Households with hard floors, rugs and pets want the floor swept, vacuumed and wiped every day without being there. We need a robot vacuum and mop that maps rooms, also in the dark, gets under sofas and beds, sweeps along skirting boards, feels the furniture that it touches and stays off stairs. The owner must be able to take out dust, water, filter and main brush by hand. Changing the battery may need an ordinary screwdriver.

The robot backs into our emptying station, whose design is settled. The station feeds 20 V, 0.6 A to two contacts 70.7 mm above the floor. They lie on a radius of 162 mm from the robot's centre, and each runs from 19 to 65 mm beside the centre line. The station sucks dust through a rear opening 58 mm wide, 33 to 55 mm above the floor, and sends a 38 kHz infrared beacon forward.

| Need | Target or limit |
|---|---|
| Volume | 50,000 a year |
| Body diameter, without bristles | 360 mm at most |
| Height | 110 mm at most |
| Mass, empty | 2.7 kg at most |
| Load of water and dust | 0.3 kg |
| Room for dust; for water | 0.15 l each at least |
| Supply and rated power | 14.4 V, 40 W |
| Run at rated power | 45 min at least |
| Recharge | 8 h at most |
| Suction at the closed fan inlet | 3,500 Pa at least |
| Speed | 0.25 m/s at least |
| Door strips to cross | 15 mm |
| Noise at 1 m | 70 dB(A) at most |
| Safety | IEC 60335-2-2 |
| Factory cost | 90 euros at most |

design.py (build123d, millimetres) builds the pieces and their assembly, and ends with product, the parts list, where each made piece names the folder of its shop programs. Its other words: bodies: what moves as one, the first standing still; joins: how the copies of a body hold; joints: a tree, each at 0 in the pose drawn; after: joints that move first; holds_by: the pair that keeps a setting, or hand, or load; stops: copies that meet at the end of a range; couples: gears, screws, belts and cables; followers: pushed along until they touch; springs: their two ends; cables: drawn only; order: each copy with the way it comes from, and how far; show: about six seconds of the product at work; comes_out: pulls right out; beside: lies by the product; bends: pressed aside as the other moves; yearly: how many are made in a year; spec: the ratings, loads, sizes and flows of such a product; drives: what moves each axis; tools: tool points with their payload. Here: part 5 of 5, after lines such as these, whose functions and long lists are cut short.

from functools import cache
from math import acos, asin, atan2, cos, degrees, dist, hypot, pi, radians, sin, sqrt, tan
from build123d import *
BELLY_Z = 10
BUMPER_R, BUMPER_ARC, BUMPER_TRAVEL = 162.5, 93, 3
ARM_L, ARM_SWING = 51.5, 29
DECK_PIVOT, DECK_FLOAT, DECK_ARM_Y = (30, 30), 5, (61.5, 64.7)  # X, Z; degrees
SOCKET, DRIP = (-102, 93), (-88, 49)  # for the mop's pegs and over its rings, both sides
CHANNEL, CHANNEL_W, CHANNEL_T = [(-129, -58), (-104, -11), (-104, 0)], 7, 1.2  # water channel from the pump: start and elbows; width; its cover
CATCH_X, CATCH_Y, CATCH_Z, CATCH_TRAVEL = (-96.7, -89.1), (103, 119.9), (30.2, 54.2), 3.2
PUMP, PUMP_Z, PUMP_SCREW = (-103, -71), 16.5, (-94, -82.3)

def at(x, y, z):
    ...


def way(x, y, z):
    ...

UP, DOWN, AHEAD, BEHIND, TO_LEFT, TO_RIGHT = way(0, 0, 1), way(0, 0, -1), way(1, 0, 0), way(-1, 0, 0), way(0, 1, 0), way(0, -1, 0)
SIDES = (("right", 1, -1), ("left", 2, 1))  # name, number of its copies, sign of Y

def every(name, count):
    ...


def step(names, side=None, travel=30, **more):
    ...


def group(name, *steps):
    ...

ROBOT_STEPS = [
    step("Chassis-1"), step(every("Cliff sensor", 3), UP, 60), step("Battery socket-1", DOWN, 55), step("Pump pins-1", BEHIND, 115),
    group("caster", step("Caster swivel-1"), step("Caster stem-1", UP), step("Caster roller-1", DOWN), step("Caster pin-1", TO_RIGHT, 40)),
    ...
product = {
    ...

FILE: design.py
    "order": [
        group("cartridge", step("Tank shell-1"), step("Pump pads-1", AHEAD), step("Port flap-1", BEHIND), step("Inlet flap-1", path=[way(-3, 0, 0), way(0, 0, 40)]),
              *[s for side, n, sign in SIDES for s in (group(f"{side} catch", step(f"Catch-{n}"), step(f"Catch spring-{n}", way(0, -sign, 0))), step(f"@{side} catch", DOWN, 35))],
              group("tray", step("Tank tray-1"), step("Channel cover-1", DOWN), step(every("Drip valve", 2), DOWN), step("Hose seal-1", UP), step("Pump-1", UP), step("Pump screw-1", UP)), step("@tray", DOWN),
              group("filter", step("Filter holder-1"), step("Filter-1", UP)), step("@filter", UP), step("Hinge seal-1", UP),
              group("lid", step("Dust lid-1"), step("Lid seal-1", DOWN)), step("@lid", UP), step(["Inlet gasket-1", "Outlet gasket-1"], AHEAD),
              *[step(f"Lid pin-{n}", way(0, sign, 0), 45) for _, n, sign in SIDES], step("Fill cap-1", UP)),
        step("@cartridge"), group("robot", *ROBOT_STEPS),
        step("@robot", AHEAD, 115, aside={f"Catch-{n}": way(0, -sign * CATCH_TRAVEL, 0) for _, n, sign in SIDES}),
        group("mop", step("Mop plate-1"), step(every("Hook tape", 2), [0, 0, -1]), step("Mop-1", [0, 0, -1])), step("@mop", [0.68, 0.73, 0], 150),
    ],
    "show": [
        {"move": {"right suspension": ARM_SWING, "left suspension": ARM_SWING, "deck": DECK_FLOAT, "lidar": 360}, "seconds": 1},
        {"move": {"deck": 0, "right wheel": 540, "left wheel": 540, "roller": 1800, "side brush": 720, "lidar": 1440, "fan": 3600, "caster roller": 1800}, "seconds": 2.2, "steady": True},
        {"move": {"bumper": BUMPER_TRAVEL, "roller": 2160, "side brush": 840, "lidar": 1620}, "seconds": 0.4, "steady": True},
        {"move": {"bumper": 0, "right wheel": 810, "left wheel": 270, "caster swivel": 90, "roller": 3240, "side brush": 1320, "lidar": 2340, "fan": 6480}, "seconds": 1.4, "steady": True},
        {"move": {"right catch": CATCH_TRAVEL, "left catch": CATCH_TRAVEL}, "seconds": 0.3},
        {"move": {"cartridge": 25}, "seconds": 0.7},
    ],
    "spec": {"grams": 2400, "volts": 14.4, "watts": 40,
             "flows": [{"of": "water", "bar": 0.1, "in": at(*CHANNEL[0], PUMP_Z + 1), "out": at(*DRIP, BELLY_Z + 0.6), "bore": 0.8}]},
}
